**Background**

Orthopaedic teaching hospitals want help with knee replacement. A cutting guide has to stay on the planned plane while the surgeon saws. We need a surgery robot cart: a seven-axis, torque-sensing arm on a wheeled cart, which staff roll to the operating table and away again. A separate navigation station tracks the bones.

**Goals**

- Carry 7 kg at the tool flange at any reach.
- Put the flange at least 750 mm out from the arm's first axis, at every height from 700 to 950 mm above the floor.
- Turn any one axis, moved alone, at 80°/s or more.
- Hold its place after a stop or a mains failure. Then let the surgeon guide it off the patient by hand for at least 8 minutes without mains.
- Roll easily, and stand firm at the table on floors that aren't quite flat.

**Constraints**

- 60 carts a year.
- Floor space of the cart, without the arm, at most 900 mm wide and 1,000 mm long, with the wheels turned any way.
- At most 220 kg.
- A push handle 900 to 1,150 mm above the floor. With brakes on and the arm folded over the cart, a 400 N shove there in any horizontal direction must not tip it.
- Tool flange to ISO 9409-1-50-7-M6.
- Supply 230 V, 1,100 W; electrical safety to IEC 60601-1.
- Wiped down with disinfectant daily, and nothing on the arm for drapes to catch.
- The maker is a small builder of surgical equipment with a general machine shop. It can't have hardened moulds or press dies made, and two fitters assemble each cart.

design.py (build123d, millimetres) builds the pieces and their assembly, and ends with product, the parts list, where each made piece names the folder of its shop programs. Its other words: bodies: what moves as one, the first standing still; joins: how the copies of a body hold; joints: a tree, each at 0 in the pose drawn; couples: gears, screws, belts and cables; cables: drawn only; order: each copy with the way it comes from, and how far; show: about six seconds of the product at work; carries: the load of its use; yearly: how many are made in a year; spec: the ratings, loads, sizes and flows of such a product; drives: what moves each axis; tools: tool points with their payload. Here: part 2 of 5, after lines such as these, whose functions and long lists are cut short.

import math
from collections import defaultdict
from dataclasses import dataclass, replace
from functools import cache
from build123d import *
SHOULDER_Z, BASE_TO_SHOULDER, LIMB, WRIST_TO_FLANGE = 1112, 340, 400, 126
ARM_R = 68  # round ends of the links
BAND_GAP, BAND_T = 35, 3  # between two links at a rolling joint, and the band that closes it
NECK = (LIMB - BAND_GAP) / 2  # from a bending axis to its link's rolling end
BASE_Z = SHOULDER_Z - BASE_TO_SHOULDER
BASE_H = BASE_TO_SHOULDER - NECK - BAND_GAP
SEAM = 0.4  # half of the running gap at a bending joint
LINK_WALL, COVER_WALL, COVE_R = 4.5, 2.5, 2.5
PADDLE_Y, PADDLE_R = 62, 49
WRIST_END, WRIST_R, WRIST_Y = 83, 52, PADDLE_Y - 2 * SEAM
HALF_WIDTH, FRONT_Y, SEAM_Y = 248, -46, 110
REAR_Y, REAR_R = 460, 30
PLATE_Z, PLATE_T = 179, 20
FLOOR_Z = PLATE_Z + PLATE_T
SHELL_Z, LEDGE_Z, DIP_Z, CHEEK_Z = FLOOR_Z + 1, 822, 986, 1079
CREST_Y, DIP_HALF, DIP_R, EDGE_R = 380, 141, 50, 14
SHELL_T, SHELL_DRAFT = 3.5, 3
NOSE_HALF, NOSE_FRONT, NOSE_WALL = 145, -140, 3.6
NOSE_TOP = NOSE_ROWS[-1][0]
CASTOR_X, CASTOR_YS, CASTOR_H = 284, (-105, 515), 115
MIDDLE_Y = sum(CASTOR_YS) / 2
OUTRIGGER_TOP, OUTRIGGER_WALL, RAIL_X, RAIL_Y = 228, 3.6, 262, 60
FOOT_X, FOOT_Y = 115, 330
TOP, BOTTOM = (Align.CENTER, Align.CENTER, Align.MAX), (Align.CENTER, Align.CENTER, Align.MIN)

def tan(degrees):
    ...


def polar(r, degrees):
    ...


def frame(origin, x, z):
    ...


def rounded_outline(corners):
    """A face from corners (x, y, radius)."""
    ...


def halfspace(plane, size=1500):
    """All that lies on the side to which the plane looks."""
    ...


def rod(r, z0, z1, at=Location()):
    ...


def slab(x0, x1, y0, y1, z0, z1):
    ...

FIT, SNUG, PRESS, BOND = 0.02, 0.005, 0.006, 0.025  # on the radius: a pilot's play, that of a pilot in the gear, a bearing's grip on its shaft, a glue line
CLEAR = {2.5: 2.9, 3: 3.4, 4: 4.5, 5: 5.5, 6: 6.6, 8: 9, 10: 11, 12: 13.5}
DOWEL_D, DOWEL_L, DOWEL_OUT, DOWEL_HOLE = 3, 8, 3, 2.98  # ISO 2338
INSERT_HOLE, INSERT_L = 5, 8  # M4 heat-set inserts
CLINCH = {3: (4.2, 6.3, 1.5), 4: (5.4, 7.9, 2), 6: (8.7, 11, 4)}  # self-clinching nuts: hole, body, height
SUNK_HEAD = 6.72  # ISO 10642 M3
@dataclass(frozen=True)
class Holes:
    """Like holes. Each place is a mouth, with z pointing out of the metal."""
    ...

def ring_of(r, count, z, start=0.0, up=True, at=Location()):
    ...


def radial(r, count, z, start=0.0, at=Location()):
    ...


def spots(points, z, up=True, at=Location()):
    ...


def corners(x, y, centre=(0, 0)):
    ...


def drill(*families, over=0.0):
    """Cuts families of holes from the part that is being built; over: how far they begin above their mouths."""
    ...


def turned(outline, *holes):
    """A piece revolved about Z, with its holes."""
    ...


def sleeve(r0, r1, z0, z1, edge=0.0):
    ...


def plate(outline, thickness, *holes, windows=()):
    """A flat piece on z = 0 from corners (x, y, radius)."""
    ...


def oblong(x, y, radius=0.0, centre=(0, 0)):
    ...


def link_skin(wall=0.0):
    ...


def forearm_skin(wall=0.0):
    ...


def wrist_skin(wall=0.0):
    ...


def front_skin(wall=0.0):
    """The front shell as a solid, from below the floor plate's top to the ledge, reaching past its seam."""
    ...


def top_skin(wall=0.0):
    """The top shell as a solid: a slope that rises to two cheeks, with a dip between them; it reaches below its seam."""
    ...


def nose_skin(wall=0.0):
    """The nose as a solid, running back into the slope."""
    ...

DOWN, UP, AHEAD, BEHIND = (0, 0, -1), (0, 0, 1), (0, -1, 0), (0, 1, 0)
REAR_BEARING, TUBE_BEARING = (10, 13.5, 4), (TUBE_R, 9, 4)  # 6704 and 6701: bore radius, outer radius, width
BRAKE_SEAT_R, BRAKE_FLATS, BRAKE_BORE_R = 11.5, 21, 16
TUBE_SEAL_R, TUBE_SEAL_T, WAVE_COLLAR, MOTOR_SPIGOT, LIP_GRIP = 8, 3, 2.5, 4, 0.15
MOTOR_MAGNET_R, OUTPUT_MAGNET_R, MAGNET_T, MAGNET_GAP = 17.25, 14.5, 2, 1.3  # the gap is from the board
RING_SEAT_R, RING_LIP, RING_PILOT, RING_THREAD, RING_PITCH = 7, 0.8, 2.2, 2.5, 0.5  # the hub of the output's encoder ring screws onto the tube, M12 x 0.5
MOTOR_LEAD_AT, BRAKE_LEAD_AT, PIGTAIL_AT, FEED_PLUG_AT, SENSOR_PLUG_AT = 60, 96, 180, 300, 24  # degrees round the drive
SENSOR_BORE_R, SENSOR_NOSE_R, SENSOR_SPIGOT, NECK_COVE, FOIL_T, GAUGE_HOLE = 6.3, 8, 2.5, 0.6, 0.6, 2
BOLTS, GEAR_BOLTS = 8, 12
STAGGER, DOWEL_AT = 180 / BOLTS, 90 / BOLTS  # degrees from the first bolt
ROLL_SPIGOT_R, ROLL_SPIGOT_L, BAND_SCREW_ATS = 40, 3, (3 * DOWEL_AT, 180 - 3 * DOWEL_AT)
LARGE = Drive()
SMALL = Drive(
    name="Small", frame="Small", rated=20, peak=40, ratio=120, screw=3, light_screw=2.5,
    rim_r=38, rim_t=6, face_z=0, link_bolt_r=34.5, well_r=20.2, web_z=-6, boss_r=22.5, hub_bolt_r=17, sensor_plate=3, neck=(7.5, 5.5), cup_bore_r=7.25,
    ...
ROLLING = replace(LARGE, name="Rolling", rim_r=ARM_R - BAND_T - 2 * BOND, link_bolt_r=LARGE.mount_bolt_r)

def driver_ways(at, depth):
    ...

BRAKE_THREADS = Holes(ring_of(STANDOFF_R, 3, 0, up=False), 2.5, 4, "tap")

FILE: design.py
def make_brake_body(d):
    """Coil, springs, armature and counter plate, from the face on the cap."""
    t = d.brake_t
    with BuildPart() as brake:
        add(turned([(BRAKE_BORE_R, 0, 0.3), (d.brake_r, 0, 0.3), (d.brake_r, t, 0.3), (BRAKE_BORE_R, t), (BRAKE_BORE_R, t - 1), (d.disc_r + 0.4, t - 1),
                    (d.disc_r + 0.4, t - 2.7), (BRAKE_BORE_R, t - 2.7)], BRAKE_THREADS))
        add(rod(d.bush[0] / 2 + 0.4, 0, t, Pos(*polar(d.lead_r + 0.3, MOTOR_LEAD_AT))), mode=Mode.SUBTRACT)  # the motor's leads pass
    return brake.part


def make_brake_disc(d):
    t = d.brake_t
    with BuildPart() as disc:
        add(turned([(0, t - 4), (14, t - 4, 0.3), (14, t - 2.65), (d.disc_r, t - 2.65), (d.disc_r, t - 1.05), (14, t - 1.05), (14, t - 0.2), (0, t - 0.2)]))
        with BuildSketch():
            Circle(BRAKE_SEAT_R)
            Rectangle(3 * BRAKE_SEAT_R, BRAKE_FLATS, mode=Mode.INTERSECT)
        extrude(amount=t, mode=Mode.SUBTRACT)
    return disc.part


def make_output_ring():
    return turned(sleeve(RING_SEAT_R, OUTPUT_MAGNET_R, 0, MAGNET_T, 0.3))


def make_motor_ring():
    """Its steel hub is bonded on the journal, and stops on the rear bearing's inner ring."""
    bore, top = REAR_BEARING[0] + BOND, LARGE.rear_bearing_z - LARGE.magnet_z
    return turned([(bore, 0, 0.1), (MOTOR_MAGNET_R, 0, 0.3), (MOTOR_MAGNET_R, MAGNET_T, 0.3), (bore + 1.1, MAGNET_T), (bore + 1.1, top), (bore, top, 0.3)])


def make_lead_sleeve(d):
    """Lines the hole in the sensor's plate, and is potted round the gauge's leads against the gear's grease."""
    return turned(sleeve(GAUGE_HOLE / 2 - 0.3, GAUGE_HOLE / 2 - BOND, 0, d.sensor_plate))


def make_gauge_foil(d):
    """Half round the measuring tube: two shear bridges with opposed gauges, and their converters."""
    r, length = d.neck
    with BuildPart() as foil:
        with BuildSketch(Plane.XZ):
            with Locations((r + FOIL_T / 2 + 0.02, d.hub_z - length / 2)):
                Rectangle(FOIL_T, length - 2 * NECK_COVE - 0.4)
        revolve(axis=Axis.Z, revolution_arc=180)
    return foil.part


# ================================================================ Links
# A port is the place of a joint on a link: on its end face, with z pointing out of the link.
BEND_PORT = frame((0, SEAM, 0), (1, 0, 0), (0, -1, 0))
ROLL_PORT = frame((NECK, 0, 0), (0, -1, 0), (1, 0, 0))
PADDLE_SEAT_Y = 76
PADDLE_PORT = frame((0, PADDLE_SEAT_Y, 0), (1, 0, 0), (0, -1, 0))
WRIST_BEND_PORT = frame((0, PADDLE_SEAT_Y + SMALL.mount_z, 0), (1, 0, 0), (0, 1, 0))
WRIST_ROLL_PORT = frame((WRIST_END, 0, 0), (0, -1, 0), (1, 0, 0))
ROLL_SEAT_PORT = ROLL_PORT * Rot(0, 0, -45)  # in links 2 and 4: the drive is turned so that its plug and its loom clamp miss the throat
WRIST_SEAT_PORT = WRIST_ROLL_PORT * Rot(0, 0, 45)  # the drive of axis 7 is turned so that its plugs miss the drive of axis 6
DRIVE_PORT = BEND_PORT * Rot(0, 0, 180)  # in links 1 and 3: the drive's loom clamp faces the neck
SHELF_PORT = BEND_PORT * Pos(0, 0, LARGE.mount_z + 2 * SEAM)  # in links 2 and 4
SEAT_T = {"Large": 12, "Small": 9}
WEB_T, WEB_HOLE_R, BAND_LAP = 8, ROLL_SPIGOT_R - 2, 4  # the wall that takes the output flange in links 1, 3 and 5, and its hole as cast
SHELF_T, SHELF_RECESS, SHELF_HOLE_R = 6.6, 2, 30  # the wall that takes the output flange in links 2 and 4
SHELF_EDGE, SHELF_BAY_R = 60, 70  # that wall's free edge, from the axis toward the neck, and the radius with which it runs out along the link's sides
PADDLE_HOLE_R, PADDLE_MOUTH_R, PADDLE_MOUTH_L = 19, 41, 8.5
RIM_T, COVER_LAND, COVER_BOSS_R, COVER_STOP_R, WASHER_T = 6, 3, 5, 3, 0.5
COVER_EDGE = 0.8  # a cover ends in a blunt edge of this height, where the skin would run out to nothing
GASKET_T, GASKET_W, HATCH_GAP, GAP_SEAL_T = 1.5, 3, 1, 0.8  # closed-cell foam, squeezed by a third
SLIDE_RING_T, SLIDE_RING_PLAY = 0.2, 0.03  # the PTFE ring that this foam presses on the next link
LINK_SEAL, WRIST_SEAL = (64.5, 67.7), (45.8, 48.7)  # radii of the rings in the running gaps


@dataclass(frozen=True)
class Hatch:
    """The face that a cover sits on: its plane, the two circles (u, radius) round its opening, its screws, and the height of their seats."""
    plane: Plane
    circles: tuple
    screws: tuple
    grip: float = 4.5


def slanted(y, slope, side):
    return Plane((0, y, 0), x_dir=(*polar(1, slope), 0), z_dir=(*polar(1, slope + 90 * side), 0))


LINK_HATCH = Hatch(slanted(54, 13, 1), ((0, 52.5), (66, 32)), ((-59, 0), (100, 22), (100, -22)))
PADDLE_HATCH = Hatch(slanted(81, 0, 1), ((0, 39.5), (54, 23)), ((-25.5, 0), (18, 18), (18, -18)), grip=5.5)  # its screws end 1 short of the output flange
WRIST_HATCH = Hatch(slanted(-46, -12, -1), ((-42, 30), (0, 30)), ((-62, 31), (-62, -31), (39, 0)))
NECK_HOLE = (60, 15)  # where the cable leaves link 5's neck for its paddle


def egg(circles, grow=0.0):
    """The outline round two circles on the u axis."""
    (u0, r0), (u1, r1) = ((u, r + grow) for u, r in circles)
    c, s = polar(1, math.degrees(math.acos((r0 - r1) / (u1 - u0))))
    a, b, e, f = (u0 + r0 * c, r0 * s), (u0 + r0 * c, -r0 * s), (u1 + r1 * c, -r1 * s), (u1 + r1 * c, r1 * s)
    return Face(Wire([Edge.make_three_point_arc(a, (u0 - r0, 0), b), Edge.make_line(b, e), Edge.make_three_point_arc(e, (u1 + r1, 0), f), Edge.make_line(f, a)]))


def opening(hatch, below, above, grow=0.0):
    return hatch.plane.offset(-below).location * Solid.extrude(egg(hatch.circles, grow), (0, 0, below + above))


def hatch_holes(hatch, depth=RIM_T + 3):
    return Holes(spots(hatch.screws, 0, at=hatch.plane.location), 3, depth, "tap")


def seat_holes(port, d):
    t = SEAT_T[d.frame]
    return [Holes(ring_of(d.mount_bolt_r, BOLTS, 0, at=port), d.screw, t, "tap"),
            Holes(ring_of(d.mount_bolt_r, 1, 0, 2 * DOWEL_AT, at=port), DOWEL_D + 0.1, DOWEL_OUT + 1, blind=True)]


def seat(port, d):
    """Bores and drills the seat of a drive."""
    t = SEAT_T[d.frame] + 0.5
    add(port * turned([(0, 1), (d.pilot_r + 0.5, 1), (d.pilot_r + 0.5, 0), (d.pilot_r, -0.5), (d.pilot_r, -t), (0, -t)]), mode=Mode.SUBTRACT)
    drill(*seat_holes(port, d))


def socket_dowel(port, d):
    return Holes(ring_of(d.link_bolt_r, 1, 0, -DOWEL_AT, at=port), DOWEL_D + 0.1, DOWEL_OUT + 0.5, blind=True)


WEB_TAPS = Holes(ring_of(ROLLING.link_bolt_r, BOLTS, 0, STAGGER, at=ROLL_PORT), ROLLING.screw, WEB_T, "tap")


def rolling_end():
    """The end of links 1, 3 and 5: the bore and the threads for the output flange, and a rebate for the band."""
    bore = [(0, 1), (ROLL_SPIGOT_R + 0.5, 1), (ROLL_SPIGOT_R + 0.5, 0), (ROLL_SPIGOT_R, -0.5), (ROLL_SPIGOT_R, -WEB_T - 0.5), (0, -WEB_T - 0.5)]
    add([ROLL_PORT * turned(outline) for outline in (bore, sleeve(ROLLING.rim_r, ARM_R + 4, -BAND_LAP, 1))], mode=Mode.SUBTRACT)
    drill(WEB_TAPS, socket_dowel(ROLL_PORT, ROLLING))


def roll_web():
    return ROLL_PORT * turned(sleeve(WEB_HOLE_R, ARM_R + 2, -WEB_T, 1))


def seat_ring(port, d, stock, rise=1.0):
    return port * turned(sleeve(d.pilot_r - stock, ARM_R + 2 if d is LARGE else WRIST_R + 6, -SEAT_T[d.frame], rise))


def coved(room, *places):
    """Rounds the corners where a room's lofted wall meets the flat faces at these places."""
    for place in places:
        walls = [edge for face in room.faces().filter_by(GeomType.BSPLINE) for edge in face.edges()]
        room = room.solid().fillet(COVE_R, [edge for edge in walls if all(abs(Plane(place).to_local_coords(edge @ t).Z) < 0.01 for t in (0.2, 0.8))])
    return room


def behind(port, depth):
    return port * Pos(0, 0, -depth)


@cache
def inner_link_room(stock=0.0):
    """The hollow of links 1 and 3."""
    return coved(link_skin(LINK_WALL).cut(roll_web(), seat_ring(BEND_PORT, LARGE, stock)), behind(ROLL_PORT, WEB_T))


def make_inner_link():
    """Links 1 and 3: from a rolling joint up to the drive of a bending joint."""
    with BuildPart() as link:
        add(link_skin())
        add(inner_link_room(2), mode=Mode.SUBTRACT)
        seat(DRIVE_PORT, LARGE)
        rolling_end()
    return link.part


SHELF_SCREWS = Holes(ring_of(LARGE.link_bolt_r, BOLTS, -SHELF_T, STAGGER, up=False, at=SHELF_PORT), CLEAR[4], SHELF_T, sink=(8, 0.6))
LINK_DRIVER_WAYS = driver_ways(ROLL_SEAT_PORT, SEAT_T["Large"])  # in line with the hatch


def hatched(room, hatch):
    return room.cut(halfspace(hatch.plane.offset(-RIM_T), 600)).fuse(opening(hatch, RIM_T + 0.5, 1))


def shelf_wall():
    """Its free edge is a round bay, whose two horns lead the joint's tilt into the link's sides without a notch."""
    bay = SHELF_EDGE + SHELF_BAY_R
    with BuildPart() as shelf:
        with BuildSketch(Plane.XY.offset(-SHELF_T)):
            Circle(ARM_R + 2)
            Rectangle(bay, 2 * (ARM_R + 2), align=(Align.MIN, Align.CENTER))
            Circle(SHELF_HOLE_R, mode=Mode.SUBTRACT)
            with Locations((bay, 0)):
                Circle(SHELF_BAY_R, mode=Mode.SUBTRACT)
        extrude(amount=SHELF_T + SHELF_RECESS)
    return SHELF_PORT * shelf.part


@cache
def outer_link_room(stock=0.0):
    """The hollow of links 2 and 4."""
    room = hatched(link_skin(LINK_WALL), LINK_HATCH).cut(shelf_wall()).cut(seat_ring(ROLL_PORT, LARGE, stock))
    return coved(room, behind(ROLL_PORT, SEAT_T["Large"]), behind(SHELF_PORT, SHELF_T), behind(SHELF_PORT, -SHELF_RECESS))


def make_outer_link():
    """Links 2 and 4: from the output of a bending joint up to the drive of a rolling joint."""
    with BuildPart() as link:
        add(link_skin())
        add(halfspace(LINK_HATCH.plane, 600), mode=Mode.SUBTRACT)
        add(outer_link_room(2), mode=Mode.SUBTRACT)
        add(SHELF_PORT * turned([(0, 0), (LARGE.rim_r, 0), (LARGE.rim_r, SHELF_RECESS - 0.5), (LARGE.rim_r + 0.5, SHELF_RECESS), (0, SHELF_RECESS)]), mode=Mode.SUBTRACT)
        seat(ROLL_SEAT_PORT, LARGE)
        drill(SHELF_SCREWS, LINK_DRIVER_WAYS, socket_dowel(SHELF_PORT, LARGE), hatch_holes(LINK_HATCH))
    return link.part


PADDLE_T = PADDLE_HATCH.plane.origin.Y - PADDLE_SEAT_Y
PADDLE_SCREWS = Holes(ring_of(SMALL.link_bolt_r, BOLTS, -PADDLE_T, STAGGER, up=False, at=PADDLE_PORT), CLEAR[3], PADDLE_T, sink=(6, 2))
PADDLE_TAPS = hatch_holes(PADDLE_HATCH, PADDLE_T)
SADDLE_PLACE, SADDLE_T, SADDLE_W, SADDLE_EAR = PADDLE_HATCH.plane.location * Pos(40, 0, 0), 0.8, 7, 11.5  # it grips the loom under the paddle's cover
SADDLE_HOLES = Holes(spots([(0, s * SADDLE_EAR) for s in (1, -1)], SADDLE_T), CLEAR[3], SADDLE_T)
LINK_TAG = SADDLE_PLACE * SADDLE_HOLES.places[0] * Rot(0, 0, 130)  # the earth tag of link 5
SADDLE_TAPS = Holes(tuple(SADDLE_PLACE * p * Pos(0, 0, -SADDLE_T) for p in SADDLE_HOLES.places), 3, 6, "tap", True)


@cache
def forearm_room():
    """The hollow of link 5, through its flat neck to the cover."""
    u, r = NECK_HOLE
    room = forearm_skin(LINK_WALL).cut(halfspace(PADDLE_HATCH.plane.offset(-PADDLE_T), 600)).cut(rod(PADDLE_R - 1, -20, 20, PADDLE_PORT), roll_web())
    return coved(room, behind(ROLL_PORT, WEB_T)).fuse(rod(r, -PADDLE_T - 3, 1, PADDLE_HATCH.plane.location * Pos(u, 0, 0)))


def paddle_pocket():
    depth, fit = PADDLE_SEAT_Y - PADDLE_Y, SMALL.rim_r
    return [(0, 0), (fit, 0), (fit, depth - PADDLE_MOUTH_L - 0.5), (fit + 0.5, depth - PADDLE_MOUTH_L), (PADDLE_MOUTH_R, depth - PADDLE_MOUTH_L), (PADDLE_MOUTH_R, depth), (0, depth)]


def make_forearm_link():
    """Link 5: from the forearm's rolling joint to the paddle that carries the wrist."""
    with BuildPart() as link:
        add(forearm_skin())
        add(halfspace(PADDLE_HATCH.plane, 600), mode=Mode.SUBTRACT)
        add(forearm_room(), mode=Mode.SUBTRACT)
        add([PADDLE_PORT * turned(paddle_pocket()), rod(PADDLE_HOLE_R, -PADDLE_T, 0, PADDLE_PORT)], mode=Mode.SUBTRACT)
        rolling_end()
        drill(PADDLE_SCREWS, PADDLE_TAPS, SADDLE_TAPS, socket_dowel(PADDLE_PORT, SMALL))
    return link.part


WRIST_MOUTH_R, WRIST_MOUTH_L = SMALL.mount_r + 0.7, WRIST_Y - WRIST_BEND_PORT.position.Y


@cache
def wrist_room(stock=0.0):
    """The hollow of link 6."""
    room = hatched(wrist_skin(LINK_WALL), WRIST_HATCH).cut(seat_ring(WRIST_BEND_PORT, SMALL, stock, WRIST_MOUTH_L + 1)).cut(seat_ring(WRIST_ROLL_PORT, SMALL, stock))
    return coved(room, *(behind(port, SEAT_T["Small"]) for port in (WRIST_BEND_PORT, WRIST_ROLL_PORT)))


def make_wrist_link():
    """Link 6: it carries the drives of axes 6 and 7."""
    with BuildPart() as link:
        add(wrist_skin())
        add(halfspace(WRIST_HATCH.plane, 600), mode=Mode.SUBTRACT)
        add(wrist_room(2), mode=Mode.SUBTRACT)
        add(rod(WRIST_MOUTH_R, 0, WRIST_MOUTH_L + 1, WRIST_BEND_PORT), mode=Mode.SUBTRACT)
        seat(WRIST_BEND_PORT, SMALL)
        seat(WRIST_SEAT_PORT, SMALL)
        drill(hatch_holes(WRIST_HATCH))
    return link.part


def cover_screws(hatch):
    return Holes(spots(hatch.screws, 60, at=hatch.plane.location), CLEAR[3], 60, sink=(6.4, 60 - hatch.grip))


def make_cover(skin, hatch):
    """A cover is the link's own skin beyond its hatch, with a land for the gasket and three screw bosses that stop on the link."""
    bosses = [rod(COVER_BOSS_R, -60, 0, p) for p in cover_screws(hatch).places]
    room = (skin(COVER_WALL) & halfspace(hatch.plane.offset(HATCH_GAP + COVER_LAND), 600)).fuse(opening(hatch, 0, HATCH_GAP + COVER_LAND + 0.01, -0.5))
    with BuildPart() as cover:
        add(skin() & halfspace(hatch.plane.offset(HATCH_GAP + COVER_EDGE), 600))
        extrude(cover.faces().filter_by(hatch.plane), COVER_EDGE)
        add(room.cut(*bosses), mode=Mode.SUBTRACT)
        add([rod(COVER_STOP_R, 0, HATCH_GAP + 0.1, p) for p in hatch_holes(hatch).places])
        drill(cover_screws(hatch))
    return cover.part


def make_gasket(hatch):
    with BuildPart() as gasket:
        with BuildSketch():
            add(egg(hatch.circles, GASKET_W))
            add(egg(hatch.circles), mode=Mode.SUBTRACT)
        extrude(amount=GASKET_T)
    return gasket.part


def make_gap_seal(radii):
    """The spring behind a slide ring; nothing rubs on it."""
    return turned(sleeve(*radii, 0, GAP_SEAL_T))


def make_slide_ring(radii):
    """It closes the running gap between two links, on an unbroken machined face; its back is etched for the glue."""
    return turned(sleeve(*radii, 0, SLIDE_RING_T))


BAND_Z, BAND_ARC = 0.3 - BAND_LAP, 179.6  # a bead of silicone closes the two slits between the halves
BAND_L, BAND_START = BAND_GAP - 2 * SEAM - BAND_Z, (180 - BAND_ARC) / 2
BAND_HOLES = Holes(tuple(p for a in BAND_SCREW_ATS for p in radial(ARM_R, 1, LARGE.rim_t / 2 - BAND_Z, a - BAND_START)), CLEAR[3], BAND_T + 0.5, cone=SUNK_HEAD + 0.2)


def make_band_half():
    with BuildPart() as band:
        with BuildSketch(Plane.XZ):
            with Locations((ARM_R - BAND_T / 2, BAND_L / 2)):
                Rectangle(BAND_T, BAND_L)
        revolve(axis=Axis.Z, revolution_arc=BAND_ARC)
        drill(BAND_HOLES)
    return band.part


# ---------------------------------------------------------------- The arm's base
BASE_R, BASE_FOOT_T, BASE_WALL, BASE_BELL_R, BASE_BOLT_R, BASE_PIN_D = 115, 16, 6, 88, 102, 8
BASE_PORT = Pos(0, 0, BASE_H)
BASE_BOLTS = Holes(ring_of(BASE_BOLT_R, 4, BASE_FOOT_T, 45), CLEAR[10], BASE_FOOT_T, sink=(18, 2))
BASE_PINS = Holes(ring_of(BASE_BOLT_R, 2, 0, 90, up=False), BASE_PIN_D + 0.1, 10, blind=True)
BASE_DRIVER_WAYS = driver_ways(BASE_PORT, SEAT_T["Large"] + 0.5)


def base_outline(stock=0.0):
    """A bell on a foot flange; stock thickens its two faces and the seat's bore."""
    t, bore, neck, lean = SEAT_T["Large"], LARGE.pilot_r - stock, BASE_H - 30, tan(2)
    return [(bore, BASE_H + stock), (ARM_R - stock * lean, BASE_H + stock), (ARM_R + 30 * lean, neck), (BASE_BELL_R, BASE_FOOT_T + 3), (BASE_BELL_R + 3, BASE_FOOT_T),
            (BASE_R - BASE_FOOT_T * lean, BASE_FOOT_T), (BASE_R + stock * lean, -stock), (BASE_BELL_R - BASE_WALL + (3 + stock) * lean, -stock), (BASE_BELL_R - BASE_WALL, 3),
            (BASE_BELL_R - BASE_WALL - 1, BASE_FOOT_T + 3), (ARM_R + 30 * lean - BASE_WALL, neck), (ARM_R - BASE_WALL, BASE_H - t - 3), (ARM_R - BASE_WALL - 3, BASE_H - t), (bore + t * lean, BASE_H - t)]


def make_arm_base():
    with BuildPart() as base:
        add(turned(base_outline(2)) & rod(2 * BASE_R, 0, BASE_H))
        seat(BASE_PORT, LARGE)
        drill(BASE_BOLTS, BASE_PINS, BASE_DRIVER_WAYS)
    return base.part


# ---------------------------------------------------------------- Tool flange, from the drive's output face on z = 0
FLANGE_Z = WRIST_TO_FLANGE - WRIST_END + SMALL.mount_z
FLANGE_R, FLANGE_BORE_R, FLANGE_BORE_L, FLANGE_BOLT_R = 31.5, 15.75, 7.2, 25  # ISO 9409-1-50-7-M6; the recess is 6.2 deep over the connector, and the spigot stands 6 over the trim ring
FLANGE_DECK_Z, FLANGE_BACK_Z, INSERT_R, TRIM_R, TRIM_T = 5, -16, 12, 38, 1
SCALLOP_R, SCALLOP_AT, SCALLOP_Z, SCALLOP_BOLT_R = 7, 47.8, -7, 44.8
FLANGE_OUTLINE = [
    (INSERT_R, 0, 0.3), (INSERT_R, FLANGE_Z - FLANGE_BORE_L, 0.3), (FLANGE_BORE_R, FLANGE_Z - FLANGE_BORE_L), (FLANGE_BORE_R, FLANGE_Z, 0.5), (FLANGE_R - FIT / 2, FLANGE_Z, 0.5),
    (FLANGE_R - FIT / 2, FLANGE_DECK_Z), (42, FLANGE_DECK_Z), (45, 3), (49.5, -7), (WRIST_R - 1, FLANGE_BACK_Z, 0.3), (SMALL.clamp_r + 0.8, FLANGE_BACK_Z, 0.4),
    (SMALL.clamp_r + 0.8, 1 - SMALL.rim_t), (SMALL.rim_r + 0.03, 1 - SMALL.rim_t, 0.5), (SMALL.rim_r + 0.03, 0)]
TOOL_PLACES = ring_of(FLANGE_BOLT_R, BOLTS, FLANGE_Z, STAGGER)
FLANGE_HOLES = dict(
    tool=Holes(TOOL_PLACES[1:], 6, 7.5, "tap", True), pin=Holes(TOOL_PLACES[:1], 6, 7.5, "ream", True),
    drive=Holes(ring_of(SMALL.link_bolt_r, BOLTS, FLANGE_DECK_Z, STAGGER), CLEAR[3], FLANGE_DECK_Z, sink=(5.8, 3)),
    skirt=Holes(ring_of(SCALLOP_BOLT_R, BOLTS, SCALLOP_Z, STAGGER), CLEAR[4], SCALLOP_Z - FLANGE_BACK_Z),
    dowel=Holes(ring_of(SMALL.link_bolt_r, 1, 0, DOWEL_AT, up=False), DOWEL_D + 0.1, DOWEL_OUT + 0.5, blind=True))


def make_tool_flange():
    with BuildPart() as flange:
        add(turned(FLANGE_OUTLINE))
        with BuildSketch(Plane.XY.offset(SCALLOP_Z)):
            with PolarLocations(SCALLOP_AT, BOLTS, STAGGER):
                Circle(SCALLOP_R)
        extrude(amount=FLANGE_Z - SCALLOP_Z, mode=Mode.SUBTRACT)
        drill(*FLANGE_HOLES.values())
    return flange.part


SKIRT_BACK_Z, SKIRT_LAND_Z = SMALL.mount_z + 2 * SEAM, SMALL.mount_z + SMALL.mount_t + SMALL.screw + 1
FLANGE_SKIRT_OUTLINE = [(SMALL.clamp_r + 0.8, FLANGE_BACK_Z, 0.3), (WRIST_R - 1, FLANGE_BACK_Z, 0.3), (WRIST_R, SKIRT_BACK_Z, 0.3), (SMALL.mount_r + 1.5, SKIRT_BACK_Z, 0.4),
                        (SMALL.mount_r + 1.5, SKIRT_LAND_Z), (SMALL.clamp_r + 0.8, SKIRT_LAND_Z, 0.3)]
FLANGE_SKIRT_HOLES = Holes(ring_of(SCALLOP_BOLT_R, BOLTS, FLANGE_BACK_Z, STAGGER), 4, FLANGE_BACK_Z - SKIRT_LAND_Z, "tap")


def make_flange_skirt():
    return turned(FLANGE_SKIRT_OUTLINE, FLANGE_SKIRT_HOLES)


def make_trim_ring():
    """It is stretched over the flange's spigot, and covers the screws into the drive."""
    return turned(sleeve(FLANGE_R - 0.4, TRIM_R, 0, TRIM_T))


def make_tool_connector():
    """The insert in the flange's bore, for tool power and signals; its knurled shell is pressed into bare metal and earths the flange."""
    top = FLANGE_Z - FLANGE_BORE_L
    return turned([(0, 1), (INSERT_R + 2 * PRESS, 1, 0.3), (INSERT_R + 2 * PRESS, top), (FLANGE_BORE_R - 0.5, top), (FLANGE_BORE_R - 0.5, top + 1, 0.3), (0, top + 1)],
                  Holes(ring_of(7, 8, top + 1), 1.5, 3))


# ================================================================ Chassis
PLATE_FRONT, GAP = -50, 0.5  # GAP: between covers that have no gasket
PANEL_Z, PANEL_HALF = (SHELL_Z + LEDGE_Z - HATCH_GAP) / 2, (LEDGE_Z - HATCH_GAP - SHELL_Z) / 2
BEAM_T, BEAM_HALF, BEAM_L, BEAM_AT, BEAM_BOLTS, BEAM_LUGS = 25, 30, 190, 127, (115, 165), ((26, 20), (26, -20))
BEAM_Z = PLATE_Z - BEAM_T
BEAMS = [Pos(sx * CASTOR_X, y, BEAM_Z) * Rot(0, 0, sy * (90 + sx * (BEAM_AT - 90))) for y, sy in zip(CASTOR_YS, (1, -1)) for sx in (1, -1)]
TUBE, TUBE_T, TUBE_CORNER = 40, 3, 4
POST_X, POST_YS, PAD_T, PAD_BOLT = 200, (80, 418), 8, (-40, 18)
POST_Z, BAY_Y, BAY_L = FLOOR_Z + PAD_T, sum(POST_YS) / 2, POST_YS[1] - POST_YS[0] - TUBE
SPINE_X, SPINE_Z, SPINE_FRONT, STRINGER_ZS, SIDE_SCREW_Y = 75, 719, -85, (PANEL_Z - 175, PANEL_Z + 175), 80
SPINE_TOP, REAR_POST_TOP = SPINE_Z + TUBE / 2, 972
MOUNT_T, MOUNT_HALF, MOUNT_FRONT, MOUNT_BACK, MOUNT_BOLT_YS = 20, 134, 119, 138, (-25, 120)
MOUNT_Z, BEARER_HALF, BEARER_YS, LEVEL_SHIM_T = BASE_Z - MOUNT_T, 14, (-80, 138), 1
DECK_T, DECK_Z, DECK_FRONT, DECK_HALF, UPRIGHT_Y, POST_PLAY = 5, 819, 140, 242, 200, 4
TAB_Y, TAB_ZS, CROSSBAR_Z, CROSSBAR_T, CROSSBAR_H, STAY_X = 85, (290, 700), 940, 15, 50, 120
BALLAST_X, BALLAST_T, BALLAST_BOLT = 185, 25, 95
RAIL_SCREW_Y, SLIDE_X, SLIDE_T, SLIDE_Y, SLIDE_HALF, SLIDE_SCREW = 110, 60, 10, 200, 200, 170
CONTROLLER_SCREW_Y = 436
TRAY_X, TRAY_T, TRAY_Y, TRAY_FOOT, TRAY_SCREW = SPINE_X + TUBE / 2, 3, BAY_Y, 32, 35
ACTUATOR_R, ACTUATOR_BOLT_R, ACTUATOR_FLANGE_T, FOOT_LIFT, FOOT_PRESS = 18, 26, 5, 40, 10
DOOR_T, DOOR_HALF, DOOR_ZS, BOSS_D, BOSS_L = 2, 220.5, (260, 520, 780), 12, 20
NOSE_LUG_X, NOSE_LUG_YS, NOSE_LUG_T, HOOD_POST, HOOD_POST_L = 126, (18, 42), 8, (92, 98), 100
BUTTON_Z, BEZEL_R, BEZEL_T, PANEL_HOLE = 719, 21, 5, 22.3
BASE_SOCKET_R, BASE_SOCKET_SCREW = 12, 16
EARTH_X, EARTH_YS, FLOOR_CLIP_Y, CLIP_T, CLIP_W, CLIP_REACH = -112, (442, 418, 394), 408, 1.2, 10, 8


def on_floor(x, ys, centre=0.0):
    return spots([(s * x, centre + y) for s in (1, -1) for y in ys], PLATE_T)


FLOOR_HOLES = dict(
    beams=Holes(spots([tuple((b * Pos(u, 0, 0)).position)[:2] for b in BEAMS for u in BEAM_BOLTS], PLATE_T), 12, PLATE_T, "tap"),
    posts=Holes(on_floor(POST_X + PAD_BOLT[0], [y + s * PAD_BOLT[1] for y in POST_YS for s in (1, -1)]), 10, PLATE_T, "tap"),
    ballast=Holes(on_floor(BALLAST_X, (-BALLAST_BOLT, BALLAST_BOLT), BAY_Y), 10, PLATE_T, "tap"),
    slides=Holes(on_floor(SLIDE_X, (-SLIDE_SCREW, SLIDE_SCREW), SLIDE_Y), 6, PLATE_T, "tap"),
    controller=Holes(on_floor(SLIDE_X, (CONTROLLER_SCREW_Y,)), 8, PLATE_T, "tap"),
    trays=Holes(on_floor(TRAY_X + 22, (-TRAY_SCREW, TRAY_SCREW), TRAY_Y), 6, PLATE_T, "tap"),
    feet=Holes(tuple(p for s in (1, -1) for p in ring_of(ACTUATOR_BOLT_R, 4, PLATE_T, 45, at=Pos(s * FOOT_X, FOOT_Y, 0))), 6, PLATE_T, "tap"),
    earth=Holes(spots([(EARTH_X, y) for y in EARTH_YS], PLATE_T), 6, PLATE_T, "tap"),
    clip=Holes(spots([(0, FLOOR_CLIP_Y + 2 + CLIP_REACH)], PLATE_T), 4, 8, "tap", True),
    rails=Holes(tuple(Pos(s * (RAIL_X - 2), MIDDLE_Y + y, PLATE_T / 2) * Rot(0, s * 90, 0) for s in (1, -1) for y in (-RAIL_SCREW_Y, RAIL_SCREW_Y)), 5, 12, "tap", True))
ACTUATOR_WAYS = Holes(on_floor(FOOT_X, (FOOT_Y,)), 2 * ACTUATOR_R + 1, PLATE_T)
FLOOR_QUARTER = [(RAIL_X - 2, RAIL_Y + 8, 0), (RAIL_X - 6, RAIL_Y + 2, 0), (RAIL_X - 6, -22, 10), (226, PLATE_FRONT, 10)]
FLOOR_FRONT = FLOOR_QUARTER + [(-x, y, r) for x, y, r in FLOOR_QUARTER[::-1]]
FLOOR_OUTLINE = FLOOR_FRONT + [(-x, 2 * MIDDLE_Y - y, r) for x, y, r in FLOOR_FRONT]


def make_floor_plate():
    return plate(FLOOR_OUTLINE, PLATE_T, ACTUATOR_WAYS, *FLOOR_HOLES.values())


BEAM_OUTLINE = [(-BEAM_HALF, -BEAM_HALF, 28), (BEAM_L, -BEAM_HALF, 28), (BEAM_L, BEAM_HALF, 28), (-BEAM_HALF, BEAM_HALF, 28)]
BEAM_HOLES = dict(
    castor=Holes(spots([(0, 0)], 0, up=False), 12, BEAM_T, "tap"),
    bolts=Holes(spots([(u, 0) for u in BEAM_BOLTS], 0, up=False), CLEAR[12], BEAM_T),
    cover=Holes(spots(BEAM_LUGS, 0, up=False), CLEAR[4], BEAM_T))


def make_outrigger_beam():
    return plate(BEAM_OUTLINE, BEAM_T, *BEAM_HOLES.values())


CASTOR_SPACER_OUTLINE = sleeve(6.25, 20, 0, BEAM_Z - CASTOR_H, 0.5)


def make_castor_spacer():
    return turned(CASTOR_SPACER_OUTLINE)


def wall_holes(zs, size, side=0, cone=0):
    return Holes(tuple(p for z in zs for p in radial(TUBE / 2, 1, z, side)), size, TUBE_T + 0.5, cone=cone)


SPINE_L = POST_YS[1] - TUBE / 2 - SPINE_FRONT
FRAME_TUBES = {  # length, and the holes under or round the welded bosses
    "Front post": (SPINE_TOP + 10 - POST_Z, []),
    "Rear post": (REAR_POST_TOP - POST_Z, [wall_holes([z - POST_Z for z in DOOR_ZS], 5, 90)]),
    "Spine": (SPINE_L, [wall_holes([TRAY_Y + s * SIDE_SCREW_Y - SPINE_FRONT for s in (1, -1)], BOSS_D, cone=BOSS_D + 3.6)]),  # chamfered for a weld that is dressed flush
    "Rear beam": (2 * POST_X - TUBE, []),
    "Front strut": (POST_X - SPINE_X - TUBE, []),
    "Stringer": (BAY_L, [wall_holes([BAY_L / 2 + s * SIDE_SCREW_Y for s in (1, -1)], 5)]),
    "Deck upright": (DECK_Z - SPINE_TOP, [])}


def make_frame_tube(name):
    length, holes = FRAME_TUBES[name]
    with BuildPart() as tube:
        with BuildSketch():
            RectangleRounded(TUBE, TUBE, TUBE_CORNER)
            RectangleRounded(TUBE - 2 * TUBE_T, TUBE - 2 * TUBE_T, TUBE_CORNER - TUBE_T, mode=Mode.SUBTRACT)
        extrude(amount=length)
        drill(*holes)
    return tube.part


BOSS_OUTLINE = sleeve(0, BOSS_D / 2 - 0.03, 0, BOSS_L, 1)
BOSS_THREAD = Holes(spots([(0, 0)], BOSS_L), 5, BOSS_L, "tap")


def make_weld_boss():
    return turned(BOSS_OUTLINE, BOSS_THREAD)


PAD_OUTLINE = [(-55, -30, 5), (28, -30, 5), (28, 30, 5), (-55, 30, 5)]
PAD_HOLES = Holes(spots([(PAD_BOLT[0], s * PAD_BOLT[1]) for s in (1, -1)], PAD_T), CLEAR[10], PAD_T)
PAD_VENT = Holes(spots([(0, 0)], PAD_T), 12, PAD_T)


def make_post_pad():
    return plate(PAD_OUTLINE, PAD_T, PAD_HOLES, PAD_VENT)


BEARER_T = MOUNT_Z - LEVEL_SHIM_T - SPINE_TOP
BEARER_OUTLINE = oblong(BEARER_HALF, (BEARER_YS[1] - BEARER_YS[0]) / 2, 3, (0, sum(BEARER_YS) / 2))
BEARER_HOLES = Holes(spots([(0, y) for y in MOUNT_BOLT_YS], BEARER_T), 10, BEARER_T, "tap")


def make_bearer():
    return plate(BEARER_OUTLINE, BEARER_T, BEARER_HOLES)


def make_levelling_shim():
    """Each is peeled to suit the frame as welded, until the mounting plate lies level on all four."""
    return turned(sleeve(CLEAR[10] / 2, BEARER_HALF - 1, 0, LEVEL_SHIM_T))


BLOCK_W, BLOCK_HALF, BLOCK_L, BLOCK_HOLE = 20, 12, 30, 11  # glued inside the shells; the hole lies BLOCK_HOLE from the wall


def wall_x(past_seam):
    """The inside of a shell's drafted side, so far from its seam."""
    return HALF_WIDTH - past_seam * tan(SHELL_DRAFT) - SHELL_T / polar(1, SHELL_DRAFT)[0]

TOP_BLOCK_X, TOP_BLOCK_YS = wall_x(DECK_Z + DECK_T - LEDGE_Z) - BLOCK_HOLE, (215, 370)
FRONT_BLOCK_X = wall_x(SEAM_Y - TAB_Y) - BLOCK_HOLE
DECK_SIDE = [(DECK_HALF, DECK_FRONT, 8), (DECK_HALF, POST_YS[1] - TUBE / 2, 3), (POST_X - TUBE / 2 - POST_PLAY, POST_YS[1] - TUBE / 2, 2), (POST_X - TUBE / 2 - POST_PLAY, REAR_Y - 6, 8)]
DECK_OUTLINE = DECK_SIDE + [(-x, y, r) for x, y, r in DECK_SIDE[::-1]]  # its rear corners are open: it is pushed against the posts' front faces, and welded there
DECK_WINDOWS = [oblong(190, 72, 20, (0, 308))]
DECK_HOLES = Holes(spots([(s * TOP_BLOCK_X, y) for s in (1, -1) for y in TOP_BLOCK_YS], 0, up=False), 5, DECK_T)


def make_deck():
    return plate(DECK_OUTLINE, DECK_T, DECK_HOLES, windows=DECK_WINDOWS)


TAB_L = 22
TAB_OUTLINE = [(0, -15, 0), (TAB_L, -15, 3), (TAB_L, 15, 3), (0, 15, 0)]
TAB_HOLES = Holes(spots([(FRONT_BLOCK_X - POST_X - TUBE / 2, 0)], DECK_T), 5, DECK_T)


def make_shell_tab():
    return plate(TAB_OUTLINE, DECK_T, TAB_HOLES)


CROSSBAR_OUTLINE = oblong(POST_X - TUBE / 2, CROSSBAR_H / 2)
CROSSBAR_HOLES = Holes(spots([(s * STAY_X, 0) for s in (1, -1)], CROSSBAR_T), 10, CROSSBAR_T, "tap")


def make_crossbar():
    return plate(CROSSBAR_OUTLINE, CROSSBAR_T, CROSSBAR_HOLES)


MOUNT_OUTLINE = [(MOUNT_HALF, MOUNT_BACK, 10), (-MOUNT_HALF, MOUNT_BACK, 10), (-MOUNT_HALF, -20, 20), (-100, -92, 40), (-40, -MOUNT_FRONT, 40), (40, -MOUNT_FRONT, 40), (100, -92, 40), (MOUNT_HALF, -20, 20)]
MOUNT_HOLES = dict(
    base=Holes(ring_of(BASE_BOLT_R, 4, MOUNT_T, 45), 10, MOUNT_T, "tap"),
    pins=Holes(ring_of(BASE_BOLT_R, 2, MOUNT_T, 90), BASE_PIN_D - 0.03, MOUNT_T, "ream"),
    bolts=Holes(spots([(s * SPINE_X, y) for s in (1, -1) for y in MOUNT_BOLT_YS], MOUNT_T), CLEAR[10], MOUNT_T, sink=(18, 10.5)),
    nose=Holes(spots([(s * NOSE_LUG_X, y) for s in (1, -1) for y in NOSE_LUG_YS], MOUNT_T), 5, MOUNT_T, "tap"),
    hood=Holes(spots([(s * HOOD_POST[0], HOOD_POST[1]) for s in (1, -1)], MOUNT_T), 8, MOUNT_T, "tap"),
    earth=Holes(spots([(-45, 124)], MOUNT_T), 6, MOUNT_T, "tap"),
    socket=Holes(spots(corners(BASE_SOCKET_SCREW, BASE_SOCKET_SCREW), MOUNT_T), 5, MOUNT_T, "tap"))
MOUNT_WAY = Holes(spots([(0, 0)], MOUNT_T), 2 * BASE_SOCKET_R + 1, MOUNT_T)


def make_mounting_plate():
    return plate(MOUNT_OUTLINE, MOUNT_T, MOUNT_WAY, *MOUNT_HOLES.values())


BALLAST_OUTLINE = oblong(45, 130, 8)
BALLAST_HOLES = Holes(spots([(0, s * BALLAST_BOLT) for s in (1, -1)], BALLAST_T), CLEAR[10], BALLAST_T)
BATTERY, BATTERY_X, UNIT_EAR = (70, 29, 58), -14, 7  # it stands on the right ballast: half length, half width, height
BATTERY_PLACE = Pos(BALLAST_X + BATTERY_X, BAY_Y, FLOOR_Z + 2 * BALLAST_T) * Rot(0, 0, 90)
BATTERY_TAPS = Holes(spots([(BATTERY_X, s * (BATTERY[0] + UNIT_EAR)) for s in (1, -1)], BALLAST_T), 4, 10, "tap", True)


def make_ballast():
    return plate(BALLAST_OUTLINE, BALLAST_T, BALLAST_HOLES, BATTERY_TAPS)


SLIDE_OUTLINE = oblong(14, SLIDE_HALF, 4)
SLIDE_HOLES = Holes(spots([(0, s * SLIDE_SCREW) for s in (1, -1)], SLIDE_T), CLEAR[6], SLIDE_T, sink=(11, 6.5))


def make_controller_rail():
    return plate(SLIDE_OUTLINE, SLIDE_T, SLIDE_HOLES)


def folded(outline, t, half, leg, *holes):
    """A sheet on z = 0 whose edge at y = 0 is bent up into a leg; the inner radius is one thickness."""
    with BuildPart() as sheet:
        add(plate(outline, t))
        with BuildSketch(Plane.YZ):
            add(rounded_outline([(2 * t, 0, 0), (2 * t, t, 0), (t, t, t - 0.001), (t, leg, 0), (0, leg, 0), (0, 0, 2 * t - 0.001)]))
        extrude(amount=half, both=True)
        drill(*holes)
    return sheet.part


TRAY_NECK, TRAY_HALF, TRAY_WAIST, TRAY_TOP = 50, 135, 345 - FLOOR_Z, SPINE_TOP - 4 - FLOOR_Z
TRAY_SIDE = [(TRAY_NECK, 2 * TRAY_T, 0), (TRAY_NECK, TRAY_WAIST, 10), (TRAY_HALF, TRAY_WAIST, 8), (TRAY_HALF, TRAY_TOP, 8)]
TRAY_OUTLINE = TRAY_SIDE + [(-x, y, r) for x, y, r in TRAY_SIDE[::-1]]
TRAY_HOLES = dict(
    spine=Holes(spots([(s * SIDE_SCREW_Y, SPINE_Z - FLOOR_Z) for s in (1, -1)], TRAY_T), CLEAR[6], TRAY_T),
    foot=Holes(tuple(Pos(s * TRAY_SCREW, TRAY_T, 22) * Rot(-90, 0, 0) for s in (1, -1)), CLEAR[6], TRAY_T))
# Flanged units on the trays: place on the tray; half length, half height, depth
UNITS = {"Power supply": ((0, 420), 80, 42, 36), "Safety relay": ((-62, 300), 38, 45, 70), "Network switch": ((62, 300), 38, 35, 30), "Foot driver": ((0, 200), 55, 28, 26),
         "Fuse block": ((-51, 487), 30, 16, 46), "Back-up converter": ((64, 490), 32, 20, 40)}
TRANSFORMER_AT, TRANSFORMER_R, TRANSFORMER_H, TRANSFORMER_SCREW = (0, 320), 85, 82, 78
TRAY_EARTHS = ((-112, 180), (110, 470))
CLIPS = {  # cable clips: the tray's side, the place on it, the clip's turn, the cable's diameter
    "network": (1, (120, 473), 90, 5), "fans": (1, (120, 446), 90, 4), "stop": (1, (120, 419), 90, 4), "power switch": (1, (120, 392), 90, 4), "stop button": (1, (120, 365), 90, 4),
    "network socket": (1, (120, 325), 90, 5), "pedal": (1, (120, 256), 90, 4), "foot switch": (1, (120, 196), 90, 4),
    "supply": (1, (-1, 480), 0, 7), "arm feed": (1, (-100, 470), 180, 5), "battery": (1, (-115, 215), 180, 5),
    "inlet": (-1, (-120, 300), 90, 7), "controller feed": (-1, (-45, 455), 0, 7), "supply feed": (-1, (1, 455), 0, 7)}


def clip_nuts(side):
    return [tuple(Vector(at) + Vector(polar(d / 2 + CLIP_REACH, turn)))[:2] for s, at, turn, d in CLIPS.values() if s == side]


def nut_holes(size, points, t=TRAY_T):
    """For self-clinching nuts, pressed in from behind."""
    return Holes(spots(points, 0, up=False), CLINCH[size][0], t)


TRAY_NUTS = {1: {4: nut_holes(4, [(x + s * (half + UNIT_EAR), y) for (x, y), half, *_ in UNITS.values() for s in (1, -1)] + clip_nuts(1))},
             -1: {4: nut_holes(4, clip_nuts(-1)), 6: nut_holes(6, [*corners(TRANSFORMER_SCREW, TRANSFORMER_SCREW, TRANSFORMER_AT), *TRAY_EARTHS])}}


def make_tray(side):
    return folded(TRAY_OUTLINE, TRAY_T, TRAY_NECK, TRAY_FOOT, *TRAY_NUTS[side].values(), *TRAY_HOLES.values())


RAIL_T, RAIL_HALF, RAIL_LIP = 2, MIDDLE_Y - RAIL_Y - GAP, RAIL_X - HALF_WIDTH - GAP
RAIL_OUTLINE = [(RAIL_HALF, 2 * RAIL_T, 0), (RAIL_HALF, OUTRIGGER_TOP - CASTOR_H, 2), (-RAIL_HALF, OUTRIGGER_TOP - CASTOR_H, 2), (-RAIL_HALF, 2 * RAIL_T, 0)]
RAIL_HOLES = Holes(spots([(s * RAIL_SCREW_Y, OUTRIGGER_TOP - PLATE_Z - PLATE_T / 2) for s in (1, -1)], 0, up=False), CLEAR[5], RAIL_T)


def make_side_rail():
    return folded(RAIL_OUTLINE, RAIL_T, RAIL_HALF, RAIL_LIP, RAIL_HOLES)


# ---------------------------------------------------------------- Feet
SOLE_R, SOLE_T, STEM_R, ROD_R, ROD_Z, STUD_L = 21, 6, 8, 11, 62, 18
FOOT_OUTLINE = [(0, 0), (SOLE_R, 0, 0.5), (SOLE_R, 7, 2), (STEM_R, 10), (STEM_R, ROD_Z - SOLE_T, 0.5), (5, ROD_Z - SOLE_T), (5, ROD_Z - SOLE_T + STUD_L, 1), (0, ROD_Z - SOLE_T + STUD_L)]


def make_foot():
    return turned(FOOT_OUTLINE)


def make_sole():
    return turned(sleeve(0, SOLE_R - 0.5, 0, SOLE_T))


# ================================================================ Shells
NOTCH_HALF, NOTCH_Z, NOTCH_R = 136.5, 688, 12  # for the cantilever, behind the nose


def make_front_shell():
    with BuildPart() as shell:
        add(front_skin() & slab(-300, 300, -200, SEAM_Y, SHELL_Z, 900))
        add(front_skin(SHELL_T), mode=Mode.SUBTRACT)
        with BuildSketch(Plane.XZ):
            add(rounded_outline(oblong(NOTCH_HALF, 100, NOTCH_R, (0, NOTCH_Z + 100))))
        extrude(amount=200, both=True, mode=Mode.SUBTRACT)
    return shell.part


STAY_R = 11
STAY_WAYS = Holes(tuple(Pos(s * STAY_X, REAR_Y, CROSSBAR_Z) * Rot(-90, 0, 0) for s in (1, -1)), 2 * STAY_R + 2, 14)


def make_top_shell():
    with BuildPart() as shell:
        add(top_skin() & slab(-300, 300, SEAM_Y + GAP, 600, LEDGE_Z, 1200))
        add(top_skin(SHELL_T), mode=Mode.SUBTRACT)
        drill(STAY_WAYS)
    return shell.part


TAPE_W, TAPE_SQUEEZE = 4.5, GASKET_T - HATCH_GAP


def make_top_gasket():
    """Foam tape under the top shell's rim. It presses on the side panels, the door and the front shell's edge; silicone fills its two front corners."""
    rim = lambda inset: rounded_outline([(s * (HALF_WIDTH - inset), y, r) for s, y, r in (
        (-1, SEAM_Y - TAPE_SQUEEZE + inset, 0), (1, SEAM_Y - TAPE_SQUEEZE + inset, 0), (1, REAR_Y - inset, REAR_R - inset), (-1, REAR_Y - inset, REAR_R - inset))])
    with BuildPart() as gasket:
        with BuildSketch(Plane.XY.offset(LEDGE_Z - GASKET_T)):
            add(rim(0))
            add(rim(TAPE_W), mode=Mode.SUBTRACT)
            with Locations((0, SEAM_Y)):  # it ends under the hood, whose own tape carries the seal on
                Rectangle(2 * NOTCH_HALF, 4 * TAPE_W, mode=Mode.SUBTRACT)
        extrude(amount=GASKET_T)
    return gasket.part


PANEL_T = 3.6
FIELD_X, FIELD_HALF, FIELD_SLOPE = POST_X + TUBE / 2 + BOSS_L + PANEL_T, 105, 20  # a sunk field stiffens each side panel
FIELD_HALF_Z = PANEL_HALF - 90
PANEL_HOLES = Holes(tuple(Pos(FIELD_X, BAY_Y + s * SIDE_SCREW_Y, z - PANEL_Z) * Rot(0, 90, 0) for s in (1, -1) for z in STRINGER_ZS), 6, PANEL_T)


def panel_skin(wall=0.0):
    """The right side of the body as a solid, with its rear corner and sunk field; it reaches past the panel's edges."""
    half, depth, wider = HALF_WIDTH - wall, HALF_WIDTH - FIELD_X, wall * tan(FIELD_SLOPE / 2)
    with BuildPart() as side:
        with BuildSketch():
            add(rounded_outline([(HALF_WIDTH - REAR_R - 4, SEAM_Y - 20, 0), (half, SEAM_Y - 20, 0), (half, REAR_Y - wall, REAR_R - wall), (HALF_WIDTH - REAR_R - 4, REAR_Y - wall, 0)]))
        extrude(amount=PANEL_HALF + 20, both=True)
        fields = [Plane.YZ.offset(x - wall) * rounded_outline(oblong(FIELD_HALF + out, FIELD_HALF_Z + out, 25 + out, (BAY_Y, 0)))
                  for x, out in ((FIELD_X, wider), (FIELD_X + 2 * depth, wider + 2 * depth / tan(FIELD_SLOPE)))]
        loft(fields, ruled=True, mode=Mode.SUBTRACT)
    return side.part


def make_side_panel():
    with BuildPart() as panel:
        add(panel_skin() & slab(DOOR_HALF + GAP, 300, SEAM_Y + GAP, 600, -PANEL_HALF, PANEL_HALF))
        add(panel_skin(PANEL_T), mode=Mode.SUBTRACT)
        drill(PANEL_HOLES)
    return panel.part


def make_shell_block():
    """Its slanted side is glued to a shell, where it suits the frame as welded; the screw enters on z = 0."""
    with BuildPart() as block:
        with BuildSketch(Plane.XZ):
            wall = BLOCK_HOLE - 0.02
            Polygon((BLOCK_HOLE - BLOCK_W, 0), (wall, 0), (wall - BLOCK_L * tan(SHELL_DRAFT), BLOCK_L), (BLOCK_HOLE - BLOCK_W, BLOCK_L), align=None)
        extrude(amount=BLOCK_HALF, both=True)
        drill(Holes(spots([(0, 0)], 0, up=False), INSERT_HOLE, INSERT_L + 2))
    return block.part


# The rear door and all on it are. On the door, x runs to the cart's left and y up.
FAN_ATS, FAN_HALF, FAN_T, FAN_SCREW = ((-135, 590), (135, 590)), 40, 25, 35.75
INLET_AT, INLET_HALF, INLET_SCREW, DOOR_EARTH = (135, 300), (13.75, 23.75), 20, (112, 370)
DOOR_FITTINGS = {"Stop button": (0, 780), "Foot switch": (-110, 780), "Power switch": (110, 780), "Network socket": (-135, 400), "Pedal socket": (-135, 300)}
DOOR_OUTLINE = oblong(DOOR_HALF, PANEL_HALF, 2, (0, PANEL_Z))
DOOR_WINDOWS = [oblong(*INLET_HALF, 1.5, INLET_AT),
                *(oblong(math.sqrt(38**2 - (9 * k) ** 2) - 3, 2.5, 2.4, (x, y + 9 * k)) for x, y in FAN_ATS for k in range(-3, 4)),
                *(oblong(32, 2.5, 2.4, (x, 240 + 10 * k)) for x in (-38, 38) for k in range(8))]
DOOR_HOLES = dict(
    frame=Holes(spots([(s * POST_X, z) for s in (1, -1) for z in DOOR_ZS], DOOR_T), 6, DOOR_T),
    fans=Holes(spots([p for at in FAN_ATS for p in corners(FAN_SCREW, FAN_SCREW, at)], DOOR_T), CLEAR[4], DOOR_T),
    inlet=nut_holes(3, [(INLET_AT[0] + s * INLET_SCREW, INLET_AT[1]) for s in (1, -1)], DOOR_T),
    earth=Holes(spots([DOOR_EARTH], DOOR_T), CLEAR[6], DOOR_T),
    fittings=Holes(spots(DOOR_FITTINGS.values(), DOOR_T), PANEL_HOLE, DOOR_T))


def make_rear_door():
    return plate(DOOR_OUTLINE, DOOR_T, *DOOR_HOLES.values(), windows=DOOR_WINDOWS)


NOSE_LUG_HOLES = Holes(spots([(s * NOSE_LUG_X, y) for s in (1, -1) for y in NOSE_LUG_YS], BASE_Z + NOSE_LUG_T), CLEAR[5], NOSE_LUG_T)
NOSE_GAP, NOSE_TAPE_T = 2.4, 3  # the formed shell strays most under the nose
BUTTON_PLACE, BUTTON_WALL = Pos(0, NOSE_FRONT + 2.5, BUTTON_Z) * Rot(90, 0, 0), 6
SPOT, SPOT_LEAN, SPOT_RISE = ((-5, 25), (42, 12)), 1.5, 0.5  # the egg-shaped flat round the button: its circles (height, radius); its lean, and its height over the bezel's seat


@cache
def nose_shell():
    return nose_skin().cut(nose_skin(NOSE_WALL)).cut(rod(ARM_R + 1.5, NOSE_TOP - 20, NOSE_TOP + 1))


def make_nose():
    with BuildPart() as nose:
        add(nose_shell() & slab(-200, 200, -200, 0, 0, 1200))
        add(Pos(0, -NOSE_GAP, NOSE_GAP) * front_skin(), mode=Mode.SUBTRACT)
        with BuildSketch(Plane.XY.offset(BASE_Z)):  # two lugs reach back onto the mounting plate
            lug = rounded_outline([(BASE_R + 3, 52, 3), (BASE_R + 3, -35, 0), (108, -62, 0), (134, -62, 0), (140, -38, 0), (135, -38, 0), (135, 52, 3)])
            add([lug, lug.mirror(Plane.YZ)])
        extrude(amount=NOSE_LUG_T, dir=UP)
        extrude(BUTTON_PLACE * Pos(0, 0, SPOT_RISE) * Rot(SPOT_LEAN, 0, 90) * egg(SPOT), 5, AHEAD, mode=Mode.SUBTRACT)
        add(rod(BEZEL_R + 1, -BUTTON_WALL, 0, BUTTON_PLACE))
        add([rod(BEZEL_R + 0.3, 0, 10, BUTTON_PLACE), rod(PANEL_HOLE / 2 + 0.1, -BUTTON_WALL, 0, BUTTON_PLACE)], mode=Mode.SUBTRACT)
        drill(NOSE_LUG_HOLES)
    return nose.part


def make_nose_gasket():
    """Foam tape on the nose's edge, against the front shell."""
    edge = nose_shell() & slab(-200, 200, -200, -TAPE_SQUEEZE, 0, 1200) & (Pos(0, -NOSE_GAP, NOSE_GAP) * front_skin())
    return edge.cut(Pos(0, NOSE_TAPE_T - NOSE_GAP, NOSE_GAP - NOSE_TAPE_T) * front_skin())


HOOD_WELL, HOOD_FLOOR = 14, 6
HOOD_HOLES = Holes(spots([(s * HOOD_POST[0], HOOD_POST[1]) for s in (1, -1)], NOSE_TOP), CLEAR[8], NOSE_TOP - BASE_Z - HOOD_POST_L, sink=(HOOD_WELL, NOSE_TOP - BASE_Z - HOOD_POST_L - HOOD_FLOOR))


def hood_room(gap):
    """What lies behind the nose, above the ledge and before the slope, this far from each."""
    ledge, slope = (Plane((0, SEAM_Y, LEDGE_Z), x_dir=(1, 0, 0), z_dir=down) for down in ((0, tan(SHELL_DRAFT), -1), (0, CHEEK_Z - LEDGE_Z, SEAM_Y - CREST_Y)))
    return slab(-200, 200, gap, 300, LEDGE_Z - 50, 1000).cut(halfspace(ledge.offset(-gap))).cut(halfspace(slope.offset(-gap)))


def make_nose_hood():
    """The nose behind the arm; it follows the ledge, and runs out against the slope."""
    with BuildPart() as hood:
        add(nose_shell() & hood_room(HATCH_GAP))
        with Locations(*[(s * HOOD_POST[0], HOOD_POST[1], BASE_Z + HOOD_POST_L) for s in (1, -1)]):
            Cylinder(10.5, NOSE_TOP - 3 - BASE_Z - HOOD_POST_L, align=BOTTOM)
        drill(HOOD_HOLES)
    return hood.part


def make_hood_gasket():
    """Foam tape on the hood's edge, against nose, ledge and slope."""
    return (nose_shell() & hood_room(-TAPE_SQUEEZE)).cut(hood_room(HATCH_GAP))


def make_blanking_plug():
    """Its ribs grip the well over a screw of the hood."""
    r, grip = HOOD_WELL / 2, 0.2
    ribs = [p for z in (-5.5, -3) for p in ((r - 0.3, z - 0.8), (r + grip, z - 0.3), (r + grip, z), (r - 0.3, z))]
    return turned([(0, -1), (r - 1.2, -1), (r - 1.2, -7), (r - 0.3, -7, 0.3), *ribs, (r - 0.3, 0), (r + 1, 0), (r + 1, 0.3), (r - 1, 0.8), (0, 0.8)])


WIPER_R, WIPER_T = 73, 1.5


def make_arm_wiper():
    """One of two halves, on nose and hood; they butt, and their inner edge wipes the band of axis 1."""
    with BuildPart() as wiper:
        with BuildSketch():
            Circle(WIPER_R)
            Circle(ARM_R - LIP_GRIP, mode=Mode.SUBTRACT)
            Rectangle(2 * WIPER_R, WIPER_R, align=(Align.CENTER, Align.MIN), mode=Mode.INTERSECT)
        extrude(amount=WIPER_T)
    return wiper.part
